**Kick-off memo: driverless carrier for loaded racks**

An integrator that equips machinery plants wants to stop moving 3 t parts racks by forklift. It needs a flat automated guided vehicle that drives under a rack, lifts it and carries it away. We expect to build 60 a year.

**The racks (fixed)**
- Load 3,000 kg, its centre within 100 mm of the middle each way.
- Underside 560 mm above the floor; 1,500 mm clear between the legs.
- Two 70 mm locating sockets underneath, on opposite corners of a 1,240 × 640 mm rectangle.

**What it must do**
- Raise a rack's feet at least 30 mm off the floor, with the whole lift done in 15 s.
- Travel forwards and sideways, and turn on the spot within a 2.8 m circle.
- Reach 35 m/min laden, climb 5%, and cross floor errors of 10 mm.
- Stop within ±15 mm.
- Run five hours between charges. The site's docks give 48 V and 100 A; installed motor power is limited to 4.3 kW.
- Weigh no more than 1.3 t empty, and be liftable by crane.

**Where it works**
Indoors on dry concrete, 5 to 40 °C, with some dust and with people walking nearby. ISO 3691-4 applies, including crushing by the lift. The plant's own fitters do the servicing, and must be able to change a worn tyre without opening the drive.

**Money and means**
Factory cost is to stay under €45,000, with no more than €10,000 of tooling that serves only this product. We are a general machinery builder with cutting, forming, machining, welding, finishing and assembly in house. Regular suppliers cover castings, forgings, mouldings, gears, rubber, printed parts and electronics.

The designer's answer:

## What 3 t asks of the wheels and the lift

The pieces and leads of the empty vehicle add up to about 1,130 kg, so I take 4,130 kg laden, or 40.5 kN.

- **Ramp:** 40.5 kN × (5% slope + 1.5% rolling) = 2.63 kN.
- **Lift:** with the load 100 mm off centre, one end takes 29.4 × (0.5 + 100/1,500) = 16.7 kN, plus about 1.2 kN of deck. The worst corner takes about 11 kN.
- **Height:** everything must pass under 560 mm, then rise well above it.

## Who carries and who drives

| Question | Chosen | Alternative | Why it loses |
|---|---|---|---|
| Travel | Two steered drive wheels, four casters | Two fixed drive wheels | Cannot move sideways |
| | | Four steered drive wheels | Twice the gearboxes, slewing rings and safety encoders, against the cost aim |
| Drive wheel load | Sprung, about 4.3 kN each | Rigid | A 10 mm dip can lift a wheel clear |
| Lift | Four screw jacks near the casters | One central scissor lift | Half the load acts up to 0.87 m from the caster contacts: 14.7 × 0.87 = 12.8 kN m in the frame. The jacks are at most 0.12 m away along the vehicle: 1.8 kN m |
| Body | Cut, bent and rolled sheet | Pressed covers | €10,000 of tooling will not buy a family of dies |

The drive units stand diagonally, at (510, −150) and (−510, 150) mm from the middle.

## Grip without lifting the casters

Each unit slides on four 30 mm rods with ±15 mm of travel. Four 20 N/mm springs, compressed 45 mm, press with 3.6 kN; the unit's own weight brings the wheel to about 4.3 kN. The ramp then needs a friction of 2.63 / 8.6 = 0.31, reasonable for polyurethane on dry concrete; with both wheels in a 10 mm dip it needs 2.63 / 7.0 = 0.38, which is to be tested.

More preload would help grip but harm the empty vehicle. A 10 mm crest adds 4 × 20 × 10 = 0.8 kN per wheel. Both wheels on a crest press with 10.2 kN, against 11.1 kN of empty weight.

A sideways skid at 0.6 × 5.1 kN bends the cheek that holds the wheel, and the wheel load acts 55 mm to one side of it. Through the gearbox screws just above the axle, where 2 × 25 mm of the 19 mm plate remains, the moment is 3.06 × 149 + 5.1 × 55 = 740 N m. The stress is about 240 MPa if the gearbox flange is ignored. That calls for S355, which yields at 345 MPa in this thickness; fatigue at the tapped holes is still to be worked out.

## Motors inside 4.3 kW

| Axis | Needed | Provided |
|---|---|---|
| Drive, 2 × 1 kW, 60:1 | 2.63 kN | 2 × 172 N m / 0.125 m = 2.75 kN |
| Steer, 2 × 400 W, 240:1 | 0.6 × 5.1 kN × 80/4 mm = 61 N m | 244 N m |
| Lift, 2 × 750 W, 30:1 | 17.9 kN at one end | 20 kN |

A 750 W drive motor, with 2.39 N m instead of 3.18, would give 2.07 kN and be overloaded on the ramp. The motors use the whole 4.3 kW.

The wheel gearbox's own bearings carry the wheel. For steering, an 18-tooth pinion walks round the 108 fixed teeth of a slewing ring. The steering gearbox stands 81.5 mm from the tyre's face, so the 80 mm tyre slides off after eight screws, with the steering motor's leads held aside.

At each end one lift motor turns two jacks through a bevel gearbox and cross shafts. At 3,000 rpm the Tr30×6 screws rise 10 mm/s. The jacks are self-locking, and the motors have brakes. Guide rods take side load, and rubber cushions let the deck sag without bending the screws.

## Lifting past the eye bolts

The lowered deck is at 493 mm and its cones reach 531 mm, 29 mm under a rack. On posts as high as the roof, the crane eyes would reach 549 mm, and a 10 mm floor error could use up the 11 mm left. Their posts therefore end 18 mm below the roof, and the eyes stand up through it no higher than the cones. The 110 mm stroke takes the deck to 603 mm, 43 mm above the rack's resting height. I estimate some 4 mm of deck sag. The cones taper from 65 to 8 mm, so their tips find a 70 mm socket from up to 31 mm off.

## Pieces for sixty vehicles

| Family | Material | Process and what it asks |
|---|---|---|
| Bed, 12.7 mm | S355 | Plasma; holes tapped and rod seats reamed in one jig after welding |
| Frame beams, seam posts, pedestals | S235 hollow section | Sawn |
| Bulkheads, deck | S355 | Laser-cut plate, sawn section; deck straightened after welding |
| Skirts; covers | S235, 3 mm; DC01, 1.9 mm | Laser, bend, roll: single curves only |
| Stop-button cups | DC01 | Spun over a simple mandrel |
| Carrier, turn plate | S355 | Plasma; precise seats milled in one set-up |
| Hubs, sleeves, cones | C45 | Turned |
| Pinion | 16MnCr5 | Hobbed, hardened, bore ground |
| Battery slides | Polyethylene | Sawn, drilled |
| Antenna pockets | PA12 | Powder-printed; radio passes through |
| Seals, cushions, buffers | NBR | Cut from sheet |

Motors, gearboxes, jacks, slewing rings, casters, tyres, battery, drives and safety devices are bought.

## Power, leads and people

A 48 V, 150 Ah lithium pack slides out at one side. The electrics share the middle bay with it, and filtered fans cool them. The steered leads come up through the slewing ring and lie in a loose spiral of 1.5 turns, which opens and closes as the wheel steers; a slip ring would add cost for only ±95°. Other leads are tied to shelves and bridges, and pass the bulkheads through slit rubber.

Two laser scanners at opposite corners look out through an open slot round the body. Contact edges guard the sides, and there are six stop buttons. A switching strip under the deck guards the closing gap. It can't feel a hand between the rising deck and the rack, or a foot under the rack: the scanners must stop the lift when anyone is near, with fields worked out round the rack's legs. Whether a leg can hide someone from them is to be tested.

## Building and servicing it

1. Weld, machine and paint the frame; fit casters and scanners.
2. Put rods and sleeves in place, lower in the bench-built drive units, then clamp the sleeves so that each lines up on its rod.
3. Add springs; draw their mounts down with long bolts, which also release them safely.
4. Fit jacks and shafts, and level the lift heads.
5. Fit electrics, battery, covers and skirt corners, then the deck and eye bolts.

## Verdicts

| Target | Result |
|---|---|
| 3,000 kg, 100 mm off centre | Lift force met: 17.9 of 20 kN per end, 11 of 25 kN per jack. Stresses in deck and bed not yet worked out. Casters not met: up to 20.1 kN on 15.7 kN, see below |
| Pass under 560 mm, between legs 1,500 mm apart | Width met: 1,324 mm over the contact edges. Height met: 531 mm; with the casters on a 10 mm crest, which lifts the eyes by 11 mm, and the rack in a 10 mm dip, 8 mm remain |
| Fit the sockets | Met: cones on 1,240 × 640 mm |
| Feet 30 mm up within 15 s | Time met: 11 s. Height met on a level floor, 43 − 4 = 39 mm, sag to be tested; not met with the casters in a 10 mm dip, 29 mm: the jacks need a longer stroke |
| Forwards, sideways, 2.8 m circle | Steering range met at ±95°, circle at 2.44 m; laden caster swivel to be tested |
| 35 m/min | Met: 50 rpm × π × 0.25 m = 39 m/min |
| 5% ramp | Torque met for short climbs: 2 × 430 N m / 0.125 m = 6.88 kN at peak. On long ones, 2.63 of 2.75 kN rests on the assumed 1.5% rolling, to be measured; grip to be tested |
| 10 mm floor errors | Travel met, ±15 mm; caster loads not met, see below; drive wheel loads to be tested |
| Stop within ±15 mm | To be tested |
| Five hours | About 7.7 h estimated: 5.8 kWh usable / 0.75 kW; to be tested |
| 48 V, 100 A dock; 4.3 kW | Met: 100 A contact plate; 4.3 kW |
| 1.3 t, crane lift | Met on the 1,130 kg estimate; four M24 eyes, pulled straight up from a spreader |
| 5 to 40 °C, dust | To be tested |
| ISO 3691-4 | Lift not yet guarded towards the rack; the rest to be tested |
| Tyre change | Met with the vehicle hoisted and set down on stands: eight screws, drive stays closed |
| €45,000; €10,000 tooling | Not costed; a priced list of parts, hours and tools is needed before release. Fabricated sheet, stock sections and only two drive units serve both |

These weak spots stay open:

- The drive wheels carry only 21% of the laden weight. Braking at 0.6 m/s² down the ramp would need a friction of about 0.45, so stops are set to 0.3 m/s²: (4.13 × 0.3 + 40.5 × 3.5%) / 8.6 = 0.31. A wet floor is still outside what I can promise. From 39 m/min the vehicle then brakes in 0.71 m instead of 0.36 m, and the scanner fields are set longer by the difference. Only between a rack's legs, on level floor and below 0.1 m/s, does 0.6 m/s² remain: it brakes in 8 mm there, and 0.3 m/s² would ask twice that of a contact edge.
- The empty vehicle may briefly lift a caster on a crest: 11.1 − 10.2 = 0.9 kN is all that the four then share. Softer springs at the same preload must replace these, and the remaining tilt be worked out.
- The casters are unsprung. If the floor leaves two diagonal ones carrying a central load, each takes 16.0 kN, over its 15.7 kN rating, and an offset load adds more, unless the frame twists enough. On 10 mm crests the drive wheels take only 7.0 kN off them, and the 70 mm trail shifts their contacts: (40.5 − 7.0)/2 + (29.4 × 100 + 33.5 × 70)/1,600 = 20.1 kN. Casters for at least that must replace them; taller ones would raise the vehicle under the rack, and ones that swing wider would strike a traction motor.

## No 3 t rack on these casters yet

Besides the longer stroke, the softer springs and the priced list, two things hold up the release, and the model that follows has none of them: casters for 20.1 kN, still to be found in the same height and swing, and the lift's guarding, whose scanner fields round the rack's legs are still to be worked out.

design.py (build123d, millimetres) builds the pieces and their assembly, and ends with product, the parts list, where each made piece names the folder of its shop programs. Its other words: bodies: what moves as one, the first standing still; joins: how the copies of a body hold; joints: a tree, each at 0 in the pose drawn; stops: copies that meet at the end of a range; couples: gears, screws, belts and cables; rolls: how it runs on the floor; springs: their two ends; cables: drawn only; order: each copy with the way it comes from, and how far; show: about six seconds of the product at work; along: threaded on before the wire is fixed; carries: the load of its use; yearly: how many are made in a year; spec: the ratings, loads, sizes and flows of such a product; drives: what moves each axis; tools: tool points with their payload. Part 1 of 4:

FILE: design.py
"""Unit-load AGV for 3 t: two sprung steer-drive units, four casters and a deck on four screw jacks."""

import math

from build123d import *


# Stock gauges of sheet and plate
T_COVER = 1.9
T_SKIRT = 3.04
T_WALL = 4.76
T_LUG = 6.35
T_MOUNT = 7.94
T_DECK = 9.53
T_BED = 12.7
T_PLATE = 15.88
T_PAD = 19.05
# ISO metric coarse threads and their clearance holes
PITCH = {3: 0.5, 4: 0.7, 5: 0.8, 6: 1, 8: 1.25, 10: 1.5, 12: 1.75, 24: 3}
CLEAR = {3: 3.4, 4: 4.5, 5: 5.5, 6: 6.6, 8: 9, 10: 11, 12: 13.5}
WIDE = {5: 6.5, 6: 7.5}  # in covers, which are lined up on their weldment
SINK = 2.24  # of an ISO 10642 head, in thread diameters
CLINCH = {4: (5.4, 7.9), 5: (6.4, 8.7)}  # self-clinching nuts: hole, body

# Body: skirt, scanner slot, cover band
HALF_L, HALF_W = 1070, 640
SKIRT_Z0 = 40
SKIRT_Z1 = 130
SKIRT_R = 70
BAND_Z0 = 208
BAND_Z1 = 448
BAND_R = 120
SLOT = 100  # how far the slot is set back
CORE_CHAMFER = 100
CORE_Z0 = 45
SEAM_X, GAP = 490, 1
RECESS_X = 1047
RECESS_Y = 215
RETURN = 24  # flange at the recess
CORE_X, CORE_Y = HALF_L - SLOT, HALF_W - SLOT
SKIRT_X, SKIRT_Y = CORE_X - CORE_CHAMFER, CORE_Y - CORE_CHAMFER
ARC_X, ARC_Y = HALF_L - BAND_R, HALF_W - BAND_R
BED_Z = BAND_Z0 + T_BED
ROOF_Z = BAND_Z1 - T_COVER
SILL_Z = SKIRT_Z1 - T_SKIRT
BAND_MID = (BAND_Z0 + BAND_Z1) / 2
WALL_H = ROOF_Z - BAND_Z0
ROOM_H = ROOF_Z - BED_Z
INNER_X = HALF_L - T_COVER
INNER_Y = HALF_W - T_COVER
END_WALL_X = RECESS_X - T_COVER

# Fittings of the band
SIDE_SCREWS = [(s * 474, z) for s in (-1, 1) for z in (230, 357)]
FAN_X = 224
FAN_SIZE = 120
FAN_PITCH = 105  # 120 mm fan
FAN_DEPTH = 25
FILTER_DEPTH = 8
VENT_W = 3
VENT_H = 45
VENT_PITCH = 6
VENT_COUNT = 17
VENT_ROWS = 58
END_BOLTS = [(s * 134, k * 64) for s in (-1, 1) for k in (-1, 1)]
HATCH_Y = 338
HATCH_Z = 288
HATCH_W = 152
HATCH_H = 126
LAMP_ANGLE = 37  # of the window, degrees
LAMP_H = 127
LAMP_Z = 333
LAMP_PITCH = 60
LAMP_SEAT = 110  # from the corner's centre
LAMP_PLATE_W = 84
POCKET_X = 739
POCKET_W = 346
POCKET_H = 182
POCKET_DEPTH = 32
POCKET_WINDOW = (302, 146)
PANEL_W = 338
PANEL_H = 174
PANEL_SCREWS = (318, 158)
BUTTON_HOLE = 22.5  # IEC 60947-5-1 mounting hole
BUTTON_COLUMNS = (-130, -78)
BUTTON_ROWS = (54, 0, -54)
SCREEN_X = 48
SCREEN_CUT = (192, 138)  # cut-out of a 7-inch panel
SCREEN_BEZEL = (200, 146)
SCREEN_VIEW = (156, 90)
STOP_X = 731
CUP_D = 62
CUP_DEPTH = 42
ANTENNA_X = 596
ANTENNA_FRAME = (53, 182)
ANTENNA_CUT = (44, 172)
ANTENNA_DEPTH = 24
ANTENNA_UP = 46
EYE_X, EYE_Y = 975, 220
RIB_W = 30
RIB_START = 525
RIB_END = 222
RIM = 20  # from the edge to the roof screws
RIB_SCREWS = [(545, HALF_W - RIM), (900, HALF_W - RIM), (HALF_L - RIM, 245)]
FOOT_SCREWS, EAR = [(543, 598), (925, 598), (1028, 260)], 30
ROOF_SCREWS = (-400, 0, 400)
ISOLATOR_X = -80
ISOLATOR_HOLE = 59
ISOLATOR_PITCH = 58
ISOLATOR_POLES = 28
CHARGE_X = 40
CHARGE_BLOCK = (120, 130, 14)  # width, height, thickness
CHARGE_BACK = (70, 104, 44)  # its terminal housing
CHARGE_STRIP = (100, 24, 4)
CHARGE_ROWS = (-40, 0, 40)  # minus, pilot, plus
CHARGE_PITCH = 100
RESCUE_X = 130
RESCUE_PITCH = 60
TAB_L = 40
TAB_W = 32
TAB_LAP = 12
MAGNET_D = 20
MAGNET_H = 3
STUD_D = 4
STUD_L = 8

# Fittings of the skirt
CORNER_SCREW = 16
CORNER_SCREW_Z = 93
CORNER_SCREW_PITCH = 33
LUG_LAP = 14
LUG_L = 44
LUG_H = 56
SIDE_HATCH, SIDE_HATCH_Z = (264, 42), 96
SIDE_TAB_X = 25  # both tabs lie near the middle, so that a finger on either end tips the hatch out
END_HATCH, END_HATCH_Y = (274, 75), 247
SKIRT_COVER_Y = -159
SKIRT_COVER_W = 258
SKIRT_COVER_TOP = 50
SKIRT_COVER_PITCH = 236
SKIRT_COVER_SCREW_Z = 84
SKIRT_COVER_SCREW_IN = 33
BACKING_H = 85
BACKING_WINDOW = (206, 44)
BACKING_WINDOW_DOWN = 50
SIGHT_D = 14  # plain holes in the skirt
SIGHT_IN = 28
SIGHT_Z = 98
EDGE_L = 1730
EDGE_Z = 58
EDGE_H = 25
EDGE_OUT = 22
EDGE_RAIL_OUT = 9
EDGE_SCREWS, EDGE_LEAD_X = (-820, -490, -170, 170, 490, 820), 560
SCANNER_X = 988
SCANNER_Y = -558
SCANNER_D = 86
SCANNER_BASE = 12
SCANNER_H = 58
SCANNER_BODY = (80, 37)  # width, and height above its head: 95 in all
SCANNER_ROOM = 2  # round the body
SCANNER_PITCH = 44
SCANNER_BRACKET = (64, 30, -48, -80)  # width; tip, web and heel, from the scanner's axis outward
SCANNER_FOOT = (-70, 20)  # screws of the bracket

# Deck
DECK_X = 900
DECK_Y = 570
DECK_Z = 493
DECK_OPENING = 220
FRAME_W = 50
FRAME_H = 25
FRAME_WALL = 3
DECK_STRIP = (14, 7)  # width, height; the switching strip under the frame
TUBE_W = 60
TUBE_H = 30
TUBE_WALL = 4
SLING_Y = 200  # M12 threads by which the deck is hoisted off
CONE_X = 620
CONE_Y = 320
CONE_D = 65
CONE_H = 38
CONE_TIP = 8
CONE_HOLE = 30
LOAD_X = 670
LOAD_Y = 480
LOAD_WINDOW = (60, 30)
LOAD_SENSOR_X = 655
CUSHION = (30, 146, 5)  # width, length, thickness
DECK_REST = (30, 1000, 3)  # width, length, thickness
SHOULDER_D = 12  # ISO 7379
SHOULDER_L = 35  # ISO 7379
RIB_Z = DECK_Z - T_DECK - TUBE_H
OPENING_RIB = (DECK_OPENING + TUBE_W) / 2

# Frame
BED_GAP = 1.5
BED_WINDOW = (240, 340, 310)  # width, length, place along Y
LAP = 10  # of the bay floors and the lead seals over their windows
CAMERA_HOLE = 110
LEAD_HOLE = 22
BEAM_W = 50
BEAM_H = 100
BEAM_WALL = 3
BEAM_X = 170
BEAM_Y = 465
BEAM_L = 1240
BULKHEAD_X = 290
LEAD_WINDOW = (250, 70)  # width, height
LEAD_WINDOW_AT = (425, 283)  # Y, Z
TRUNK_WINDOW = (80, 30)  # width, height
TRUNK_WINDOW_AT = (157, 275)  # Y, Z
T_SEAL = 3
OUTLET = (6, 50)  # width, height
OUTLET_AT = (140, 405)  # Y, Z; high, and out of the wheel's line
OUTLET_PITCH = 12
OUTLET_COUNT = 21
POST_W = 60
POST_D = 40
POST_WALL = 5
RAIL_H = 25
END_WALL_W = 410
END_WINDOW = (200, 150)
EYE_COLLAR = 50  # DIN 580 M24
EYE_POST_D = 56
EYE_SINK = 18  # of the post below the roof, so that the eyes stand no higher than the cones
EYE_THREAD = 42  # M24
BAY_X = 185
BAY_Y = (90, 585)  # screws of the electrics plate
BRIDGE_Y = 322
BRIDGE_W = 96
BRIDGE_L = 234
BRIDGE_H = 78
SHELF_Z = 350
SHELF_W = 40
SHELF_H = 22
SHELF_L = 540
TIE_SLOT = (4, 10)
BRIDGE_SLOTS = (-35, -7, 21)
BRIDGE_SLOT_PITCH = 174
SHELF_SLOTS = (12, 32)
SHELF_SLOT_PITCH = 120
LANE_Z = LAMP_Z - LAMP_PITCH / 2
TAPE_SCREWS = 160
TAPE_Z = 62
TAPE_LEAD_X = 939
EDGE_LEAD_Y = -512
WALL_LEAD_D = 12
WALL_LEAD_Z = 70

# Casters
CASTER_X = 800
CASTER_Y = 380
CASTER_D = 150
CASTER_TRAIL = 70  # long, so that the laden casters swivel when the vehicle moves off sideways
CASTER_TREAD = 50  # of each twin wheel
CASTER_CROWN = 3
CASTER_PLATE = (140, 175, 12)  # length, width, thickness
CASTER_HOLES = (105, 140)  # M12 pattern

# Steer-drive unit and its suspension
UNIT_X = 510
UNIT_Y = -150  # the traction motor passes a swivelling caster right up to the steering stop
WELL_R = 205
WELL_SLOT = (100, 305)  # width, reach; lets the traction motor through
WHEEL_D = 250
WHEEL_W = 80
TYRE_BAND = 6
HUB_D = 200
HUB_BORE = 168
HUB_WEB = (55, 68)  # from, to
HUB_PILOT = 40
HUB_PCD = 63
HUB_BOLTS = 6
TYRE_FLANGE = 8
TYRE_PCD = 184
TYRE_BOLTS = 8
TYRE_THREAD = 15
CHEEK_Y = 46
CHEEK_R = 80
CHEEK_TOP = 130
GUSSET_X = 52
GUSSET = (48, 54, 8, 10)  # reach, depth, toe, snipe
REDUCER_D = 100
REDUCER_PCD = 125
REDUCER_BOLTS = 8
REDUCER_FLANGE = 12
REDUCER_BACK = 47
DRIVE_RATIO = 60
MODULE = 2.5
RING_TEETH = 108
PINION_TEETH = 18
BACKLASH = 0.2  # of the pair
STEER_RATIO = 40
RING_H = 40
RING_STEP = 5
RING_BORE = 120
RING_IN_PCD = 150
RING_OUT_PCD = 230
RING_BOLTS = 8
RING_PILOT = 205
RING_GRIP = 26
DOWEL = (8, 24)  # ISO 2338
T_TURN = 15  # the turn plate, faced after welding
NOSE_ANGLE = -90  # degrees
NOSE_R = 42
TURN_HALF = 95
TURN_BACK = (68, 118)  # rear corner
LEAD_SLOT = (40, -118, 104)  # width, from and to along Y
LEAD_GUARD = (48, 118)
LOOP_H = 50  # of the loop tray over the carrier's underside
LOOP_HALF = 145
LOOP_HOLE = 130
LOOP_SCREW_Y = 100
LOOP_R = (105, 130)  # inner and outer end of the leads' spiral
LOOP_IN = 85  # where the leads turn into it
LOOP_TURNS = 1.5
STEER_PILOT = 52
STEER_PCD = 62
STEER_BOX_L = 100
STEER_COLLAR = 8
PINION_HUB_D = 34
PINION_HUB = 11
PINION_H = 37
SHAFT_D = 16
KEY_W = 5  # DIN 6885
KEY_L = 20  # DIN 6885
KEY_DEPTH = 3  # DIN 6885
PINION_WASHER = 26
HOME_GAP = 2  # from the home switch to the pinion washer
STEER_RANGE = 95  # each way, degrees
STOP_R = 154  # from the steering axis
STOP_D = 25
STOP_L = 54
STOP_THREAD = 18
ROD_X = 120
ROD_Y = 200
ROD_D = 30
ROD_PLAY = 0.04  # on the diameter
ROD_L = 205
ROD_SPIGOT = (16, 5)  # diameter, length
ROD_THREAD = 27  # in the spigot
DRAW_THREAD = 55  # in the other end
TRAVEL = 15  # each way
BALL_BUSH = (47, 68)  # ISO 10285 linear ball bushing for a 30 shaft: diameter, length
CIRCLIP = (49.5, 1.75)  # DIN 472 for a 47 bore: diameter, thickness
CIRCLIP_GROOVE = 1.85  # DIN 472
CIRCLIP_EDGE = 4
SLEEVE_D = 56
SLEEVE_LAND = 40  # bore between the bushings
SLEEVE_DOWN = 70  # below the carrier
SLEEVE_COLLAR = (70, 8)  # diameter, height
SLEEVE_SLOT = (6, 3)  # in the collar, for a DIN 1810 hook spanner: width, depth
SLEEVE_THREAD = (60, 2)  # M60 x 2
SLEEVE_NECK = 38  # above the collar
SLEEVE_FLOAT = 1  # on the diameter: the sleeve lines up on its rod before its nut is tightened
SLEEVE_NUT = (80, 11)  # DIN 981 KM 12, tightened to 150 N m with medium threadlocker while the collar is held
SPOT_FACE = (72, 0.5)  # diameter, depth
BUFFER_D = 60
BUFFER_H = 8
CARRIER, CARRIER_NOTCH = (330, 490), (150, 60)
# Four springs of 20 N/mm and the unit's weight press each wheel down with 4.3 kN; any more would lift the empty vehicle's casters on a crest
SPRING_D = 78
SPRING_WIRE = 7.5
SPRING_COILS = 4.5
SPRING_FREE = 127
MOUNT_W = 320
MOUNT_TIP = 160
MOUNT_WEB = 260
MOUNT_FOOT = 328
MOUNT_R = 10
MOUNT_SCREW = (110, 306)  # X, Y
MOUNT_HOLE = 12
MOUNT_WINDOW = (180, 130)
AXLE_Z, PINION_X = WHEEL_D / 2, MODULE * (RING_TEETH + PINION_TEETH) / 2
SLEEVE_Z, SLEEVE_L = BED_Z + BUFFER_H + TRAVEL, ROD_L - 2 * (BUFFER_H + TRAVEL)
CARRIER_Z = SLEEVE_Z + SLEEVE_DOWN
RING_Z, CARRIER_TOP = CARRIER_Z - RING_H, CARRIER_Z + T_PLATE
SPRING_Z = CARRIER_TOP + SLEEVE_NUT[1] + T_SKIRT
MOUNT_Z = BED_Z + ROD_L
TURN_Z, SPRING_L = RING_Z - T_TURN, MOUNT_Z - SPRING_Z
STOP_ANGLE = STEER_RANGE + 2 + math.degrees(math.asin((NOSE_R + STOP_D / 2) / STOP_R))

# Servo motors by flange: pilot, bolt circle, screw, shaft, shaft length
FLANGE = {80: (70, 90, 6, 19, 35), 60: (50, 70, 5, 14, 30)}
DRIVE_STACK = 120
LIFT_STACK = 95
STEER_STACK = 85
BRAKE_L = 35
ENCODER_L = 25
MOTOR_FLANGE = 8
PLUG_OFF = 12
PLUG_UP = 11
PLUG_L = 22
MOTOR_KEY = {80: 6, 60: 5}  # DIN 6885
SET_SCREW_AT = 20
SET_SCREW_L = 6

# Lift
JACK_X = 750
JACK_Y = 400
STROKE = 110  # takes the deck 72 above the eye bolts
JACK_LEAD = 6  # Tr30x6
JACK_RATIO = 6
BEVEL_RATIO = 5
JACK_H = 82
JACK_TUBE = 50
JACK_WELL = 54  # in the bed, for that tube
JACK_SHAFT = 85
JACK_FLANGE = 14
JACK_PCD = 67
WORM_X = 45
WORM_UP = 41
JACK_HOLES = [(x, y) for x in (-38, 68) for y in (-39, 39)]
STOOL_H = 110
STOOL_X0 = -62
STOOL_X1 = 85
STOOL_HALF = 135
LEG_Y = 116
LEG_L = 124
GUIDE_Y = 85
BUSH_D = 45
BUSH_L = 90
BUSH_FLANGE = (58, 10)  # side, thickness
BUSH_PILOT = 10
BUSH_PCD = 60
PAD_W = 90
PAD_L = 220
DECK_SCREW_Y = 57
PAD_WINDOW = (152, 270)  # leaves a finger 25 round pad and flag, ISO 13854
PAD_BORE = (14.5, 9)  # counterbore for M8
PEDESTAL_WALL = 6
PEDESTAL_L = 120
BEVEL_HOLES = (52, 94)
BEVEL_SHAFT = 72
BEVEL_BACK = 65
BEVEL_FOOT = 8
COUPLING_D = 35
COUPLING_L = 54
SHAFT_GAP = 2
SWITCH_OFF = 11  # from the flag's middle, away from its stem
SWITCH_EARLY = 1  # each switch trips so far before the jack's own stop
SWITCH_SLOT = 18
SWITCH_GAP = 2.5
SIDE_THREAD = 12
BRACKET_PITCH = 62
BRACKET_EDGE = 8
FLAG_PITCH = 24
FLAG_HEAD = 18
FLAG_FOOT = 14
FLAG_STEM = 12
FLAG_DOWN = 30  # of its foot, under the top of the stool
FLAG_NOTCH = (22, 46)  # depth, width
STOOL_Z, PAD_Z = BED_Z + STOOL_H, RIB_Z - CUSHION[2] - T_PAD
WORM_Z, CROSS_L = STOOL_Z + WORM_UP, JACK_Y - JACK_SHAFT - BEVEL_SHAFT - 2 * SHAFT_GAP

# Battery and electrics
BATTERY = (400, 510, 190)  # width, length, height
BATTERY_Y = 60
BATTERY_PLAY = 2  # each side
BATTERY_DRAW = 240  # to the plunger's stop, while its weight still lies over the strips
BATTERY_BAR = (524, 24, 8)  # across its front: length, height, thickness
BATTERY_STOP = (30, 25)  # side, length
BATTERY_STOP_X = 246
RUNNER = (22, 14)  # width, height
SLIDE = (40, 570, 5)  # width, length, thickness
SLIDE_X = 160
SLIDE_PITCH = 240
SLIDE_SUNK = 0.5  # screw heads under its face
ANGLE_W = 25
ANGLE_T = 4
ANGLE_L = 505
PLUNGER_IN = 15  # from the rail's heel and from its end
TRAY_HALF = 275
TRAY_Y0 = -596
TRAY_Y1 = -36
SPACER_D = 20
SPACER_WALL = 5
SPACER_H = 8
SERVO_X = 165
SERVO_ROWS = (-450, -390, -330)
SERVO_PORTS = {"motor": 35, "encoder": 65, "bus": 88}
SERVO = (140, 44, 100)  # length, width, height
SERVO_PITCH = 156
BUS_Y = -390
BUS = (44, 170, 56)  # width, length, height
BUS_PITCH = 186
DIN_Y = -235  # EN 60715 rail 35 x 7.5
DIN_L = 520
DIN_SCREWS = (-250, -90, 90, 250)
DIN_MODULES = {"Converter": (-210, 56, 100), "Safety controller": (-130, 90, 95), "Controller": (5, 160, 70), "Radio": (118, 46, 90), "Terminals": (195, 90, 50)}  # place, width, height
FRONT_Y = -535  # fuses and contactors stand just behind the side cover
FUSE_AT = (-252, FRONT_Y)
FUSE_PITCH = 100
SMALL_FUSE_AT = (-208, FRONT_Y)
SMALL_FUSE_PITCH = 60
CONTACTORS = [(x, FRONT_Y) for x in (-100, -20, 60)]  # charging, then the two main ones
CONTACTOR_PITCH = 74
RESISTOR_AT = (-160, FRONT_Y)
RESISTOR_PITCH = 66
SOUNDER_AT = (-110, -120)
SOUNDER_PITCH = 70
BOARD_AT = (110, -130)
BOARD = (110, 76)
BOARD_HOLES = (100, 66)
BOARD_T = 1.6
STANDOFF_L = 12
BOARD_PLUGS = {"bus": (-34, -28), "fan 3": (-12, -28), "supply": (12, -28), "fan 1": (34, -28),
               "sounder": (-36, 28), "lamps 2": (-18, 28), "fan 4": (0, 28), "fan 2": (18, 28), "lamps 1": (36, 28)}
CAMERA = 60
CAMERA_Z = (290, 395)  # looking down, looking up
CAMERA_PITCH = 40
CAMERA_FOOT = 60
CAMERA_SCREW = (20, -72)  # X, Y
CAMERA_POST = (70, 190)  # width, height
JUNCTION_AT = (897, 150)
JUNCTION = (104, 48, 38)  # length, width, height
JUNCTION_PITCH = 66
PORT_PITCH = 14
PORT_COUNT = 7
PORT_ROWS = 24
TRAY_Z = BED_Z + SPACER_H + T_WALL
BATTERY_Z = BED_Z + SLIDE[2]
LEAD_D = {"drive": 14, "steer": 9, "lift": 12, "encoder": 7, "main": 10}  # screened 4G4 + pair, 4G1.5, 4G2.5 + pair, four pairs; 25 mm2
TRUNKS = {"safe": (-21, 8), "signal": (-7, 8), "lamps": (7, 5), "antenna": (21, 5)}  # place in their window, diameter
MAIN_LEAD_Y = (455, 515)  # where the 48 V leads pass their bulkhead
SLIT = 1  # in the rubber pieces that leads are laid into
PANE = 130
T_PANE = 3
SENSOR_PLAY = 0.5

SIGNS = (-1, 1)


# ---------------------------------------------------------------- sketches and features

def grid(dx, dy, x=0, y=0):
    """The corners of a dx by dy rectangle about (x, y)."""
    return [(x + a * dx / 2, y + b * dy / 2) for a in SIGNS for b in SIGNS]


def pair(at, pitch, along_x=False):
    return [(at[0] + s * pitch / 2, at[1]) if along_x else (at[0], at[1] + s * pitch / 2) for s in SIGNS]


def polar(r, angle):
    return r * math.cos(math.radians(angle)), r * math.sin(math.radians(angle))


def circle_of(pcd, count):
    """A bolt circle that straddles the X axis."""
    return [polar(pcd / 2, (k + 0.5) * 360 / count) for k in range(count)]


def outline(*corners):
    """A sketch through corners (x, y) or (x, y, radius)."""
    with BuildSketch() as shape:
        Polygon(*[c[:2] for c in corners], align=None)
        for x, y, *radius in corners:
            if radius:
                fillet(shape.vertices().sort_by_distance((x, y, 0))[0], radius[0])
    return shape.sketch


def bent(line, t):
    """The section of a sheet: one face runs along line, the other lies t to its left. Inner points carry their inside radius."""
    points = [Vector(p[:2]) for p in line]
    ways = [(b - a).normalized() for a, b in zip(points, points[1:])]
    near, far = [], []
    for p, given, a, b in zip(points, line, ways[:1] + ways, ways + ways[-1:]):
        q = p + Vector(-a.Y - b.Y, a.X + b.X) * (t / (1 + a.dot(b)))
        left = a.cross(b).Z > 0
        near.append((p.X, p.Y, *[r + t * left for r in given[2:]]))
        far.append((q.X, q.Y, *[r + t * (not left) for r in given[2:]]))
    return outline(*near, *far[::-1])


def gear(teeth):
    """Involute spur gear, 20 degrees, with a tooth on +X."""
    pitch = MODULE * teeth / 2
    base, root, tip = pitch * math.cos(math.radians(20)), pitch - 1.25 * MODULE, pitch + MODULE
    involute = lambda r: math.tan(a := math.acos(min(base / r, 1))) - a
    half = lambda r: math.degrees((math.pi * MODULE - BACKLASH) / (4 * pitch) + involute(pitch) - involute(r))
    flank = [max(root, base), pitch, tip]
    with BuildLine() as tooth:
        for s in SIGNS:
            ThreePointArc(*[polar(r, s * half(r)) for r in flank])
            if base > root:
                Line(polar(root, s * half(base)), polar(base, s * half(base)))
        ThreePointArc(polar(tip, -half(tip)), (tip, 0), polar(tip, half(tip)))
        ThreePointArc(polar(root, half(flank[0])), polar(root, 180 / teeth), polar(root, 360 / teeth - half(flank[0])))
    return Face(Wire([edge.rotate(Axis.Z, k * 360 / teeth) for k in range(teeth) for edge in tooth.edges()]))


def holes(d, spots):
    """Round holes in the open sketch."""
    with Locations(*spots):
        Circle(d / 2, mode=Mode.SUBTRACT)


def windows(w, h, spots=((0, 0),), r=0):
    """Rectangular openings in the open sketch."""
    with Locations(*spots):
        RectangleRounded(w, h, r, mode=Mode.SUBTRACT) if r else Rectangle(w, h, mode=Mode.SUBTRACT)


def boss(d, z0, z1, spots=((0, 0),), on=Plane.XY, mode=Mode.ADD):
    """Cylinders on the open part, from z0 to z1 along the normal of on."""
    with BuildSketch(on.offset(z0)) as shape:
        with Locations(*spots):
            Circle(d / 2)
    extrude(shape.sketch, z1 - z0, dir=on.z_dir, mode=mode)


def bore(d, z0, z1, spots=((0, 0),), on=Plane.XY):
    boss(d, z0, z1, spots, on, Mode.SUBTRACT)


def block(w, h, z0, z1, spots=((0, 0),), r=0, on=Plane.XY, mode=Mode.ADD):
    """Rectangular pads on the open part, from z0 to z1 along the normal of on."""
    with BuildSketch(on.offset(z0)) as shape:
        with Locations(*spots):
            RectangleRounded(w, h, r) if r else Rectangle(w, h)
    extrude(shape.sketch, z1 - z0, dir=on.z_dir, mode=mode)


def pocket(w, h, z0, z1, spots=((0, 0),), r=0, on=Plane.XY):
    block(w, h, z0, z1, spots, r, on, Mode.SUBTRACT)


def blind_thread(d, face, depth, spots=((0, 0),), on=Plane.XY):
    """Tapped holes from face, depth along the normal of on, drilled three pitches deeper."""
    bore(d, face, face + depth, spots, on)
    bore(d - PITCH[d], face, face + depth + math.copysign(3 * PITCH[d], depth), spots, on)


def countersunk(size, d, face, spots=((0, 0),), turn=0, sunk=0):
    """Through holes of diameter d for ISO 10642 screws of that size; turn is 180 in a face that looks down."""
    with Locations(*[Pos(x, y, face) * Rot(turn, 0, 0) for x, y in spots]):
        CounterSinkHole(d / 2, SINK * size / 2 + sunk, counter_sink_angle=90)


def turned(*profile, mode=Mode.ADD):
    """Revolves a profile of (radius, z) or (radius, z, blend) about Z."""
    revolve(Plane.XZ * outline(*profile), Axis.Z, mode=mode)


def box_section(w, h, wall):
    """Cold-formed hollow section, corner radius twice the wall."""
    with BuildSketch() as shape:
        RectangleRounded(w, h, 2 * wall)
        RectangleRounded(w - 2 * wall, h - 2 * wall, wall, mode=Mode.SUBTRACT)
    return shape.sketch


def angle_section(w, h, t):
    return outline((0, 0), (w, 0), (w, t), (t, t), (t, h), (0, h))


def blank(w, h, t, r=0):
    """A plain rectangle of sheet."""
    with BuildPart() as piece:
        block(w, h, 0, t, r=r)
    return piece.part


def ring(outer, inner, length):
    with BuildPart() as piece:
        with BuildSketch():
            Circle(outer / 2)
            Circle(inner / 2, mode=Mode.SUBTRACT)
        extrude(amount=length)
    return piece.part


def tube(w, h, wall, length, mitred=False):
    """A length of hollow section along X, w wide and h high; mitred ends are long on +Y."""
    with BuildPart() as piece:
        extrude(Plane.YZ * box_section(w, h, wall), length / 2, both=True)
        if mitred:
            extrude(outline((-length / 2 - w / 2, w), (length / 2 + w / 2, w), (length / 2 - 1.5 * w, -w), (-length / 2 + 1.5 * w, -w)), h, both=True, mode=Mode.INTERSECT)
    return piece.part


ALONG_Y = Plane((0, 0, 0), x_dir=(1, 0, 0), z_dir=(0, 1, 0))  # its second axis is -Z

# ---------------------------------------------------------------- frame

RODS = grid(2 * ROD_X, 2 * ROD_Y)
CASTER_TAPS = [p for s in SIGNS for p in grid(*CASTER_HOLES, CASTER_X, s * CASTER_Y)]
MOUNT_TAPS = grid(2 * MOUNT_SCREW[0], 2 * MOUNT_SCREW[1], UNIT_X, UNIT_Y)
BAY_TAPS = [(BAY_X, s * y) for s in SIGNS for y in BAY_Y]
RIB_HOLES = [(x, s * y) for s in SIGNS for x, y in RIB_SCREWS]
FOOT_TAPS = [(x, s * y) for s in SIGNS for x, y in FOOT_SCREWS]
JUNCTION_TAPS = pair(JUNCTION_AT, JUNCTION_PITCH)
ROD_HOLES = [(UNIT_X + x, UNIT_Y + y) for x, y in RODS]
SLIDE_Y = BATTERY_Y + SLIDE[1] / 2
SLIDE_HOLES = [(0, k * SLIDE_PITCH) for k in (-1, 0, 1)]
SLIDE_TAPS = [(SLIDE_X, s * SLIDE_Y + y) for s in SIGNS for _, y in SLIDE_HOLES]
SCANNER_PLACE = Pos(SCANNER_X, SCANNER_Y) * Rot(0, 0, -45)  # its X points out of the corner
SCANNER_FEET = pair((SCANNER_FOOT[0], 0), 2 * SCANNER_FOOT[1])
SCANNER_TAPS = [tuple((SCANNER_PLACE * Pos(*p)).position)[:2] for p in SCANNER_FEET]
SCANNER_SCREWS = grid(SCANNER_PITCH, SCANNER_PITCH)


def scanner_room(place):
    """The opening for a scanner's body in the open sketch."""
    side = SCANNER_BODY[0] + 2 * SCANNER_ROOM
    windows(side, side, [place], 10)


def make_bed_plate():
    """Half of the bed, from the middle to one end: it carries casters, drive unit and jacks."""
    x, y, r, notch = INNER_X - BED_GAP, INNER_Y - BED_GAP, BAND_R - T_COVER - BED_GAP, RECESS_Y + T_COVER + BED_GAP
    with BuildPart() as piece:
        with BuildSketch():
            add(outline((0, -y), (x, -y, r), (x, -notch), (END_WALL_X, -notch), (END_WALL_X, notch), (x, notch), (x, y, r), (0, y)))
            holes(2 * WELL_R, [(UNIT_X, UNIT_Y)])
            windows(*WELL_SLOT, [(UNIT_X, UNIT_Y + WELL_SLOT[1] / 2)], 15)
            windows(*BED_WINDOW[:2], [(0, s * BED_WINDOW[2]) for s in SIGNS], 30)
            windows(CAMERA_HOLE, CAMERA_HOLE, r=15)
            scanner_room(SCANNER_PLACE)
            holes(JACK_WELL, pair((JACK_X, 0), 2 * JACK_Y))
            holes(LEAD_HOLE, [(TAPE_LEAD_X, 0), (EDGE_LEAD_X, EDGE_LEAD_Y)])
            holes(5, FOOT_TAPS + JUNCTION_TAPS + SCANNER_TAPS + SLIDE_TAPS)
            holes(12, CASTER_TAPS)
            holes(10, MOUNT_TAPS)
            holes(8, BAY_TAPS)
        extrude(amount=T_BED)
        countersunk(10, ROD_SPIGOT[0], 0, ROD_HOLES, 180)
    return piece.part


def make_bay_floor():
    """Shuts a window of the bed under the battery or the electrics."""
    return blank(BED_WINDOW[0] + 2 * LAP, BED_WINDOW[1] + 2 * LAP, T_COVER, 30)


def make_core_side():
    """Back wall of the scanner slot along a side; Y is the height."""
    with BuildPart() as piece:
        with BuildSketch():
            Rectangle(2 * (SKIRT_X - T_WALL * math.cos(math.radians(45))), BAND_Z0 - CORE_Z0, align=(Align.CENTER, Align.MIN))
            holes(WALL_LEAD_D, [(EDGE_LEAD_X, WALL_LEAD_Z - CORE_Z0)])
        extrude(amount=T_WALL)
    return piece.part


def make_core_end():
    """Back wall of the slot across an end, with both chamfered corners."""
    c = CORE_CHAMFER
    with BuildPart() as piece:
        extrude(bent([(-c, -CORE_Y), (0, -SKIRT_Y, T_WALL), (0, SKIRT_Y, T_WALL), (-c, CORE_Y)], T_WALL), BAND_Z0 - CORE_Z0)
        bore(CLEAR[5], 0, -T_WALL, [(s * TAPE_SCREWS / 2, TAPE_Z - CORE_Z0) for s in SIGNS], Plane.YZ)
        bore(WALL_LEAD_D, 0, -T_WALL, [(0, TAPE_Z - CORE_Z0)], Plane.YZ)
    return piece.part


def make_side_beam():
    return tube(BEAM_W, BEAM_H, BEAM_WALL, BEAM_L)


def make_cross_beam():
    return tube(BEAM_W, BEAM_H, BEAM_WALL, 2 * BEAM_Y - BEAM_W)


def make_bulkhead():
    """Shuts the middle bay off from a wheel and props the lowered deck; Y is the height above the bed. The fans' air leaves by its slots."""
    half, over = INNER_Y - BED_GAP, ROOM_H - RAIL_H - BED_GAP
    side = [(half, 0), (half, over), (half - POST_D, over), (half - POST_D, ROOM_H)]
    with BuildPart() as piece:
        with BuildSketch():
            add(outline(*side, *[(-y, z) for y, z in side[::-1]]))
            windows(*LEAD_WINDOW, [(s * LEAD_WINDOW_AT[0], LEAD_WINDOW_AT[1] - BED_Z) for s in SIGNS], 10)
            windows(*TRUNK_WINDOW, [(TRUNK_WINDOW_AT[0], TRUNK_WINDOW_AT[1] - BED_Z)], 10)
            with Locations((OUTLET_AT[0], OUTLET_AT[1] - BED_Z)), GridLocations(OUTLET_PITCH, 0, OUTLET_COUNT, 1):
                SlotOverall(OUTLET[1], OUTLET[0], rotation=90, mode=Mode.SUBTRACT)
        extrude(amount=T_WALL)
    return piece.part


def lead_seal(window, rows):
    """Rubber sheet over a bulkhead's window; each row of leads (place, diameter) has a slit, through which their plugs are pushed."""
    with BuildPart() as piece:
        with BuildSketch():
            RectangleRounded(window[0] + 2 * LAP, window[1] + 2 * LAP, LAP)
            for height, leads in rows.items():
                windows(window[0] - LAP, SLIT, [(0, height)])
                for place, d in leads:
                    holes(d, [(place, height)])
        extrude(amount=T_SEAL)
    return piece.part


SEAL_ROWS = [TRAY_Z + SERVO_PORTS[port] - LEAD_WINDOW_AT[1] for port in ("motor", "encoder")]


def make_motor_seal():
    places = [-y - LEAD_WINDOW_AT[0] for y in SERVO_ROWS]
    return lead_seal(LEAD_WINDOW, {SEAL_ROWS[0]: [(x, LEAD_D[motor]) for x, motor in zip(places, ("drive", "steer", "lift"))],
                                   SEAL_ROWS[1]: [(x, LEAD_D["encoder"]) for x in places]})


def make_power_seal():
    return lead_seal(LEAD_WINDOW, {row: [(y - LEAD_WINDOW_AT[0], LEAD_D["main"]) for y in MAIN_LEAD_Y] for row in SEAL_ROWS})


def make_trunk_seal():
    return lead_seal(TRUNK_WINDOW, {0: TRUNKS.values()})


def make_blank_seal():
    return lead_seal(LEAD_WINDOW, {})


POST_TAPS = [(SIDE_SCREWS[0][0] + SEAM_X, z - BED_Z) for _, z in SIDE_SCREWS[:2]]


def seam_post(hand):
    """Upright behind a side seam, tapped for the side cover toward the middle of the vehicle."""
    with BuildPart() as piece:
        extrude(box_section(POST_W, POST_D, POST_WALL), ROOM_H)
        bore(5, 0, POST_D, [(hand * x, z) for x, z in POST_TAPS], Plane.XZ)
    return piece.part


def make_left_post():
    return seam_post(1)


def make_right_post():
    return seam_post(-1)


RAIL_TAPS = [(x, RIM - T_COVER) for x in ROOF_SCREWS]


def make_side_rail():
    """Angle between two posts, tapped for the roof; its heel is the X axis."""
    with BuildPart() as piece:
        extrude(Plane.YZ * angle_section(POST_D, RAIL_H, POST_WALL), SEAM_X - POST_W / 2, both=True)
        bore(5, 0, POST_WALL, RAIL_TAPS)
    return piece.part


def make_end_wall():
    with BuildPart() as piece:
        with BuildSketch():
            with Locations((0, (BED_Z + ROOF_Z) / 2 - BAND_MID)):
                Rectangle(END_WALL_W, ROOM_H)
            windows(*END_WINDOW, r=20)
            holes(12, END_BOLTS)
        extrude(amount=T_BED)
    return piece.part


def make_eye_post():
    """Takes an M24 eye bolt down to the bed; the whole collar bears on it."""
    with BuildPart() as piece:
        with BuildSketch():
            Circle(EYE_POST_D / 2)
        extrude(amount=ROOM_H - EYE_SINK)
        chamfer(piece.edges().filter_by(GeomType.CIRCLE), 1)
        blind_thread(24, ROOM_H - EYE_SINK, -EYE_THREAD)
    return piece.part


GUIDES = [(0, s * GUIDE_Y) for s in SIGNS]
BUSH_TAPS = [(a + x, b + y) for a, b in GUIDES for x, y in circle_of(BUSH_PCD, 4)]
BRACKET_TAPS = pair((-GUIDE_Y, T_PLATE / 2), BRACKET_PITCH, True)


def lead_in(piece, d, z, size=0.5):
    """Chamfers the mouths at height z of the round holes of diameter d."""
    chamfer([e for e in piece.edges().filter_by(GeomType.CIRCLE) if abs(2 * e.radius - d) < 0.001 and abs(e.arc_center.Z - z) < 0.001], size)


def make_stool_top():
    """Seat of one jack and its two guide bushes; the lift flag passes through its notch."""
    with BuildPart() as piece:
        with BuildSketch():
            with Locations(((STOOL_X0 + STOOL_X1) / 2, 0)):
                Rectangle(STOOL_X1 - STOOL_X0, 2 * STOOL_HALF)
            windows(2 * FLAG_NOTCH[0], FLAG_NOTCH[1], [(STOOL_X0, -GUIDE_Y)], 4)
            holes(JACK_TUBE, [(0, 0)])
            holes(BUSH_D, GUIDES)
            holes(8, JACK_HOLES)
            holes(6, BUSH_TAPS)
        extrude(amount=T_PLATE)
        for d in (JACK_TUBE, BUSH_D):
            lead_in(piece, d, T_PLATE)
        blind_thread(5, STOOL_X0, SIDE_THREAD, BRACKET_TAPS, Plane.YZ)
    return piece.part


def make_stool_leg():
    return blank(LEG_L, STOOL_H - T_PLATE, T_DECK)


def make_pedestal():
    """Seat of the bevel gearbox."""
    with BuildPart() as piece:
        extrude(Plane.XZ * box_section(STOOL_H, STOOL_H, PEDESTAL_WALL), PEDESTAL_L / 2, both=True)
        bore(6, 0, STOOL_H, grid(*BEVEL_HOLES))
    return piece.part


def make_lead_bridge():
    """The signal leads of one corner lie on it and are tied through its slots."""
    y, h = BRIDGE_L / 2, BRIDGE_H
    with BuildPart() as piece:
        extrude(Plane.YZ * bent([(y, 0), (y, h, T_COVER), (-y, h, T_COVER), (-y, 0)], T_COVER), BRIDGE_W / 2, both=True)
        pocket(*TIE_SLOT, 0, h, [p for x in BRIDGE_SLOTS for p in pair((x, 0), BRIDGE_SLOT_PITCH)], 1.5)
    return piece.part


def make_lead_shelf():
    """Carries the motor leads along a bulkhead; they are tied through its slots."""
    with BuildPart() as piece:
        extrude(Plane.XZ * bent([(SHELF_W, 0), (0, 0, T_COVER), (0, -SHELF_H)], T_COVER), SHELF_L / 2, both=True)
        pocket(*TIE_SLOT, 0, -T_COVER, [(x, k * SHELF_SLOT_PITCH) for x in SHELF_SLOTS for k in range(-2, 3)], 1.5)
    return piece.part


BATTERY_RAIL_X = BATTERY[0] / 2 + RUNNER[0] + BATTERY_PLAY + ANGLE_T
PLUNGER_AT, PLUNGER_THREAD = (PLUNGER_IN, ANGLE_L / 2 - PLUNGER_IN), (8, 0.75)


def make_battery_rail():
    """Stands on one leg and reaches over a runner of the battery, which it guides and holds down; its heel is the Y axis, and it serves for either side."""
    with BuildPart() as piece:
        extrude(Plane.XZ * angle_section(ANGLE_W, ANGLE_W, ANGLE_T), ANGLE_L / 2, both=True)
        bore(PLUNGER_THREAD[0], 0, ANGLE_T, [PLUNGER_AT])
    return piece.part


def make_battery_slide():
    with BuildPart() as piece:
        block(*SLIDE[:2], 0, SLIDE[2])
        countersunk(5, CLEAR[5], SLIDE[2], SLIDE_HOLES, sunk=SLIDE_SUNK)
    return piece.part


def make_battery_stop():
    """The battery's front bar meets it, 30 short of the cameras, and is screwed to it from the side of the vehicle."""
    side, length = BATTERY_STOP
    with BuildPart() as piece:
        with BuildSketch():
            Rectangle(side, side)
            holes(8, [(0, 0)])
        extrude(amount=-length)
    return piece.part


def make_scanner_bracket():
    """Z bracket on the bed, from which a scanner hangs; the origin is on the scanner's axis."""
    (w, tip, web, heel), top = SCANNER_BRACKET, SCANNER_BODY[1] - T_BED
    with BuildPart() as piece:
        extrude(Plane.XZ * bent([(heel, 0), (web, 0, T_SKIRT), (web, top, T_SKIRT), (tip, top)], T_SKIRT), w / 2, both=True)
        bore(CLEAR[5], 0, T_SKIRT, SCANNER_FEET)
        bore(CLEAR[5], top, top + T_SKIRT, SCANNER_SCREWS)
        bore(LEAD_HOLE, top, top + T_SKIRT)
    return piece.part


# ---------------------------------------------------------------- skirt

def make_side_sill():
    return blank(2 * SKIRT_X, SLOT, T_SKIRT)


def make_side_skirt():
    """Y is the height above the skirt's lower edge."""
    with BuildPart() as piece:
        with BuildSketch():
            Rectangle(2 * SKIRT_X, SILL_Z - SKIRT_Z0, align=(Align.CENTER, Align.MIN))
            windows(*SIDE_HATCH, [(0, SIDE_HATCH_Z - SKIRT_Z0)], 2)
            holes(SIGHT_D, [(SKIRT_X - SIGHT_IN, SIGHT_Z - SKIRT_Z0)])
            holes(WALL_LEAD_D, [(EDGE_LEAD_X, EDGE_Z - SKIRT_Z0)])
            holes(CLINCH[4][0], [(x, EDGE_Z - SKIRT_Z0) for x in EDGE_SCREWS])
        extrude(amount=T_SKIRT)
    return piece.part


def skirt_angle(top, down, length, inset=0):
    """A length along Y of the skirt's bent section; the skirt's outer top edge is the Y axis."""
    section = bent([(-inset, -down), (-inset, -inset, T_SKIRT), (-top, -inset)], T_SKIRT)
    extrude(Plane.XZ * section, length / 2, both=True)


SKIRT_H = SKIRT_Z1 - SKIRT_Z0
SKIRT_COVER_FACE = [(s * SKIRT_COVER_PITCH / 2, SKIRT_COVER_SCREW_Z - SKIRT_Z1) for s in SIGNS]
SKIRT_COVER_LID = [(-SKIRT_COVER_SCREW_IN, s * SKIRT_COVER_PITCH / 2) for s in SIGNS]


def make_end_skirt():
    with BuildPart() as piece:
        skirt_angle(SLOT, SKIRT_H, 2 * SKIRT_Y)
        pocket(2 * SKIRT_COVER_TOP, SKIRT_COVER_W, -SKIRT_H, 0, [(0, SKIRT_COVER_Y)])
        pocket(END_HATCH[0], 2 * END_HATCH[1], 0, -T_SKIRT, [(END_HATCH_Y, -SKIRT_H)], 2, Plane.YZ)
        bore(SIGHT_D, 0, -T_SKIRT, [(SIGHT_IN - SKIRT_Y, SIGHT_Z - SKIRT_Z1)], Plane.YZ)
    return piece.part


def make_skirt_cover():
    with BuildPart() as piece:
        skirt_angle(SKIRT_COVER_TOP - GAP, SKIRT_H, SKIRT_COVER_W - 2 * GAP)
        bore(WIDE[5], 0, -T_SKIRT, SKIRT_COVER_FACE, Plane.YZ)
        bore(WIDE[5], 0, -T_SKIRT, SKIRT_COVER_LID)
    return piece.part


def make_skirt_backing():
    """Bridges the opening in the end skirt and carries the cover's nuts."""
    with BuildPart() as piece:
        skirt_angle(SKIRT_COVER_TOP + TAB_LAP, BACKING_H, SKIRT_COVER_W + 2 * TAB_LAP, T_SKIRT)
        pocket(*BACKING_WINDOW, 0, -2 * T_SKIRT, [(0, -BACKING_WINDOW_DOWN)], 5, Plane.YZ)
        bore(CLINCH[5][0], 0, -2 * T_SKIRT, SKIRT_COVER_FACE, Plane.YZ)
        bore(CLINCH[5][0], 0, -2 * T_SKIRT, SKIRT_COVER_LID)
    return piece.part


CORNER_LEG = SLOT + CORE_CHAMFER
CORNER_HOLES = [(CORNER_SCREW - CORNER_LEG, CORNER_SCREW_Z - SKIRT_Z0 + s * CORNER_SCREW_PITCH / 2) for s in SIGNS]


def make_skirt_corner():
    """Rolled bumper corner; the origin is the vehicle's sharp corner."""
    leg = CORNER_LEG - GAP
    with BuildPart() as piece:
        extrude(bent([(0, -leg), (0, 0, SKIRT_R - T_SKIRT), (-leg, 0)], T_SKIRT), SILL_Z - SKIRT_Z0)
        bore(WIDE[6], 0, T_SKIRT, CORNER_HOLES, Plane.XZ)
        bore(WIDE[6], 0, -T_SKIRT, CORNER_HOLES, Plane.YZ)
    return piece.part


def make_skirt_corner_top():
    leg, sill = CORNER_LEG - GAP, SLOT - GAP
    with BuildPart() as piece:
        extrude(outline((0, -leg), (0, 0, SKIRT_R), (-leg, 0), (-leg, -sill), (-sill, -leg)), T_SKIRT)
    return piece.part


LUG_TAPS = [(CORNER_SCREW, s * CORNER_SCREW_PITCH / 2) for s in SIGNS]


def make_skirt_lug():
    """Laps a seam of the skirt, which is at X = 0, and takes the corner's screws."""
    with BuildPart() as piece:
        with BuildSketch():
            with Locations((LUG_L / 2 - LUG_LAP, 0)):
                RectangleRounded(LUG_L, LUG_H, 3)
            holes(6, LUG_TAPS)
        extrude(amount=T_LUG / 2, both=True)
    return piece.part


def make_side_hatch():
    return blank(SIDE_HATCH[0] - 2 * GAP, SIDE_HATCH[1] - 2 * GAP, T_SKIRT, 2)


HATCH_STUDS = pair((0, (TAB_W + STUD_D) / 2), END_HATCH[0] - 2 * TAB_LAP, True)


def make_end_hatch():
    """Its opening has no lower edge, so it hangs on its tabs by two flush studs."""
    with BuildPart() as piece:
        with BuildSketch():
            RectangleRounded(END_HATCH[0] - 2 * GAP, END_HATCH[1] - GAP, 2)
            holes(STUD_D, HATCH_STUDS)
        extrude(amount=T_SKIRT)
    return piece.part


def make_hatch_tab():
    """Welded behind the edge of a hatch's opening; its magnet sits at the origin."""
    with BuildPart() as piece:
        with BuildSketch():
            with Locations((2 * TAB_LAP - TAB_L / 2, 0)):
                RectangleRounded(TAB_L, TAB_W, 3)
            holes(MAGNET_D + 0.4, [(0, 0)])
        extrude(amount=-T_SKIRT)
    return piece.part


EDGE_WALL, EDGE_LIP, EDGE_LEAD_D = 2, 5.5, 8
EDGE_RAIL = [(s * (EDGE_H / 2 - y), z) for s in SIGNS for y, z in (
    (0, 0), (0, EDGE_RAIL_OUT), (EDGE_LIP, EDGE_RAIL_OUT), (EDGE_LIP, EDGE_RAIL_OUT - EDGE_WALL), (EDGE_WALL, EDGE_RAIL_OUT - EDGE_WALL), (EDGE_WALL, EDGE_WALL))[::s]]

def make_edge_rail():
    """C rail of the contact edge, along X, open toward +Z."""
    with BuildPart() as piece:
        extrude(Plane.YZ * outline(*EDGE_RAIL), EDGE_L / 2, both=True)
        bore(CLEAR[4], 0, EDGE_WALL, [(x, 0) for x in EDGE_SCREWS])
        bore(EDGE_LEAD_D, 0, EDGE_WALL, [(EDGE_LEAD_X, 0)])
    return piece.part


# ---------------------------------------------------------------- covers

def corner_wall(hand):
    """Band from a side seam round the corner to the recess, about the corner's centre; hand is the side, -1 near."""
    recess, lamp_z = RECESS_Y - ARC_Y, LAMP_Z - BAND_Z0
    line = [(BAND_R - RETURN, recess), (BAND_R, recess, T_COVER), (BAND_R, BAND_R, BAND_R - T_COVER), (SEAM_X + GAP / 2 - ARC_X, BAND_R)]
    extrude(bent([(x, hand * y, *r) for x, y, *r in line][::hand], T_COVER), WALL_H)
    sector = outline((0, 0), *[polar(2 * BAND_R, hand * 45 + s * LAMP_ANGLE / 2) for s in SIGNS])
    extrude(Plane.XY.offset(lamp_z) * sector, LAMP_H / 2, both=True, mode=Mode.SUBTRACT)
    pocket(HATCH_W, HATCH_H, BAND_R, BAND_R - T_COVER, [(hand * (HATCH_Y - ARC_Y), HATCH_Z - BAND_Z0)], 2, Plane.YZ)


def make_panel_corner():
    with BuildPart() as piece:
        corner_wall(-1)
        pocket(POCKET_W, POCKET_H, 0, BAND_R, [(POCKET_X - ARC_X, BAND_MID - BAND_Z0)], on=Plane.XZ)
    return piece.part


def make_stop_corner():
    with BuildPart() as piece:
        corner_wall(1)
        bore(CUP_D, 0, -BAND_R, [(STOP_X - ARC_X, BAND_MID - BAND_Z0)], Plane.XZ)
        pocket(*ANTENNA_CUT, 0, -BAND_R, [(ANTENNA_X - ARC_X, BAND_MID - BAND_Z0)], 2, Plane.XZ)
    return piece.part


RIB_TAPS = [(x - ARC_X, y - ARC_Y) for x, y in RIB_SCREWS]
FOOT_HOLES = [(x - ARC_X, y - ARC_Y) for x, y in FOOT_SCREWS]


def rib_outline():
    r = BAND_R - T_COVER
    return bent([(r, RIB_END - ARC_Y), (r, r, r - RIB_W), (RIB_START - ARC_X, r)], RIB_W)


def make_corner_rib():
    """Flange that keeps the top of a corner cover in shape and takes the roof's screws."""
    with BuildPart() as piece:
        with BuildSketch():
            add(rib_outline())
            holes(5, RIB_TAPS)
        extrude(amount=T_LUG / 2, both=True)
    return piece.part


def make_foot_rib():
    """Flange at the foot of a corner cover; its ears reach in to where a driver comes down past the upper rib."""
    with BuildPart() as piece:
        with BuildSketch():
            add(rib_outline())
            with Locations(*FOOT_HOLES):
                RectangleRounded(EAR, EAR, 4)
            scanner_room(Pos(SCANNER_X - ARC_X, -SCANNER_Y - ARC_Y) * Rot(0, 0, 45))
            holes(WIDE[5], FOOT_HOLES)
        extrude(amount=T_SKIRT / 2, both=True)
    return piece.part


def make_lamp_plate():
    """Spans from rib to rib behind a corner's window and takes the blow on the stop button."""
    with BuildPart() as piece:
        with BuildSketch():
            with Locations((0, BED_Z + T_SKIRT - LAMP_Z)):
                Rectangle(LAMP_PLATE_W, ROOM_H - T_SKIRT - T_LUG, align=(Align.CENTER, Align.MIN))
            holes(BUTTON_HOLE, [(0, s * LAMP_PITCH / 2) for s in SIGNS])
        extrude(amount=-T_WALL)
    return piece.part


def make_panel_pocket():
    """Folded tray behind the panel opening; Z = 0 is its floor."""
    w, h, r, depth = POCKET_W / 2, POCKET_H / 2, T_COVER, POCKET_DEPTH - T_COVER
    with BuildPart() as piece:
        for plane, half, long in ((Plane.XZ, w, h), (Plane.YZ, h, w)):
            extrude(plane * bent([(half, depth), (half, 0, r), (-half, 0, r), (-half, depth)], T_COVER), long - 2 * r, both=True)
        pocket(*POCKET_WINDOW, 0, -T_COVER, r=3)
        bore(CLINCH[4][0], 0, -T_COVER, grid(*PANEL_SCREWS))
    return piece.part


BUTTONS = [(x, y) for x in BUTTON_COLUMNS for y in BUTTON_ROWS]


def make_control_panel():
    with BuildPart() as piece:
        with BuildSketch():
            RectangleRounded(PANEL_W, PANEL_H, 4)
            windows(*SCREEN_CUT, [(SCREEN_X, 0)])
            holes(BUTTON_HOLE, BUTTONS)
            holes(CLEAR[4], grid(*PANEL_SCREWS))
        extrude(amount=T_COVER)
    return piece.part


CHARGE_SCREWS = grid(CHARGE_PITCH, CHARGE_PITCH, CHARGE_X)
RESCUE_HOLES = pair((RESCUE_X, 0), RESCUE_PITCH)
ISOLATOR_SCREWS = grid(ISOLATOR_PITCH, ISOLATOR_PITCH, ISOLATOR_X)


def make_service_panel():
    """Carries the isolator, the charging contacts, and the inlet and key that free the brakes of a dead vehicle."""
    with BuildPart() as piece:
        with BuildSketch():
            RectangleRounded(PANEL_W, PANEL_H, 4)
            windows(CHARGE_BACK[0] + 1, CHARGE_BACK[1] + 1, [(CHARGE_X, 0)], 4)
            holes(ISOLATOR_HOLE, [(ISOLATOR_X, 0)])
            holes(BUTTON_HOLE, RESCUE_HOLES)
            holes(CLEAR[4], grid(*PANEL_SCREWS) + CHARGE_SCREWS + ISOLATOR_SCREWS)
        extrude(amount=T_COVER)
    return piece.part


CUP_BLEND = 5


def make_stop_cup():
    """Spun shroud that sinks a stop button below the side; Z = 0 is its floor."""
    r, depth = CUP_D / 2, CUP_DEPTH - T_COVER
    with BuildPart() as piece:
        revolve(Plane.XZ * bent([(r, depth), (r, 0, CUP_BLEND), (BUTTON_HOLE / 2, 0)], T_COVER), Axis.Z)
    return piece.part


ANTENNA_WALL, ANTENNA_PLAY, ANTENNA_BARB, BARB_L, BARB_PLAY = 2, 0.6, 1.1, 30, 0.3


def make_antenna_pocket():
    """Snaps into the side and lets the antenna radiate from below its face, which is Z = 0."""
    (w, h), wall, barb = [v - ANTENNA_PLAY for v in ANTENNA_CUT], ANTENNA_WALL, ANTENNA_BARB
    with BuildPart() as piece:
        block(*ANTENNA_FRAME, 0, wall, r=3)
        block(w, h, 0, -ANTENNA_DEPTH, r=3)
        for s in SIGNS:
            catch = outline((s * (w / 2 - 1), -T_COVER - BARB_PLAY), (s * (w / 2 + barb), -T_COVER - BARB_PLAY), (s * (w / 2 + barb), -T_COVER - 1), (s * (w / 2 - 1), -T_COVER - 9))
            extrude(Plane.XZ * catch, BARB_L / 2, both=True)
        pocket(w - 2 * wall, h - 2 * wall, wall, wall - ANTENNA_DEPTH, r=1)
        bore(12 + SENSOR_PLAY, 0, -ANTENNA_DEPTH, [(0, ANTENNA_UP)])
    return piece.part


def make_hatch():
    return blank(HATCH_W - 2 * GAP, HATCH_H - 2 * GAP, T_COVER, 2)


FAN_SCREWS = [p for s in SIGNS for p in grid(FAN_PITCH, FAN_PITCH, s * FAN_X)]


def make_side_cover():
    """The origin is level with the middle of the band."""
    with BuildPart() as piece:
        with BuildSketch():
            with Locations((0, -T_COVER / 2)):
                Rectangle(2 * SEAM_X - GAP, WALL_H)
            with GridLocations(2 * FAN_X, VENT_ROWS, 2, 2), GridLocations(VENT_PITCH, 0, VENT_COUNT, 1):
                SlotOverall(VENT_H, VENT_W, rotation=90, mode=Mode.SUBTRACT)
            holes(CLEAR[4], FAN_SCREWS)
            holes(WIDE[5], [(x, z - BAND_MID) for x, z in SIDE_SCREWS])
        extrude(amount=T_COVER)
    return piece.part


def make_end_panel():
    with BuildPart() as piece:
        with BuildSketch():
            with Locations((0, -T_COVER / 2)):
                Rectangle(2 * (RECESS_Y - GAP), WALL_H)
            holes(CLEAR[12], END_BOLTS)
        extrude(amount=T_COVER)
    return piece.part


ROOF_HOLES = [(x, s * (HALF_W - RIM)) for s in SIGNS for x in ROOF_SCREWS]


def make_middle_roof():
    with BuildPart() as piece:
        with BuildSketch():
            Rectangle(2 * SEAM_X - GAP, 2 * HALF_W)
            windows(CAMERA_HOLE, CAMERA_HOLE, r=15)
            holes(WIDE[5], ROOF_HOLES)
        extrude(amount=T_COVER)
    return piece.part


def make_end_roof():
    x0, x, y = SEAM_X + GAP / 2, HALF_L, HALF_W
    with BuildPart() as piece:
        with BuildSketch():
            add(outline((x0, -y), (x, -y, BAND_R), (x, -RECESS_Y, 2 * T_COVER), (RECESS_X, -RECESS_Y), (RECESS_X, RECESS_Y), (x, RECESS_Y, 2 * T_COVER), (x, y, BAND_R), (x0, y)))
            windows(*PAD_WINDOW, [(JACK_X, s * JACK_Y) for s in SIGNS], 6)
            holes((EYE_COLLAR + EYE_POST_D) / 2, [(EYE_X, s * EYE_Y) for s in SIGNS])
            holes(18 + SENSOR_PLAY, [(LOAD_SENSOR_X, LOAD_Y)])
            holes(WIDE[5], RIB_HOLES)
        extrude(amount=T_COVER)
    return piece.part


# ---------------------------------------------------------------- deck and lift

BEAM_HOLES = [a * JACK_Y + b * DECK_SCREW_Y for a in SIGNS for b in SIGNS]
DECK_SCREWS = [(s * JACK_X, y) for s in SIGNS for y in BEAM_HOLES]
SHOULDER_HOLE, HEAD_HOLE = 14, 21  # for ISO 7379 shoulder screws
SLING_TAPS = pair((0, 0), 2 * SLING_Y, True)


def make_deck_plate():
    with BuildPart() as piece:
        with BuildSketch():
            RectangleRounded(2 * DECK_X, 2 * DECK_Y, 2)
            windows(DECK_OPENING, DECK_OPENING, r=5)
            windows(*LOAD_WINDOW, [(s * LOAD_X, s * LOAD_Y) for s in SIGNS], 5)
            holes(CONE_HOLE, grid(2 * CONE_X, 2 * CONE_Y))
            holes(HEAD_HOLE, DECK_SCREWS)
            holes(CLEAR[12], grid(2 * JACK_X, 2 * SLING_Y))
        extrude(amount=T_DECK)
    return piece.part


def make_deck_side():
    return tube(FRAME_W, FRAME_H, FRAME_WALL, 2 * DECK_X, mitred=True)


def make_deck_end():
    return tube(FRAME_W, FRAME_H, FRAME_WALL, 2 * DECK_Y, mitred=True)
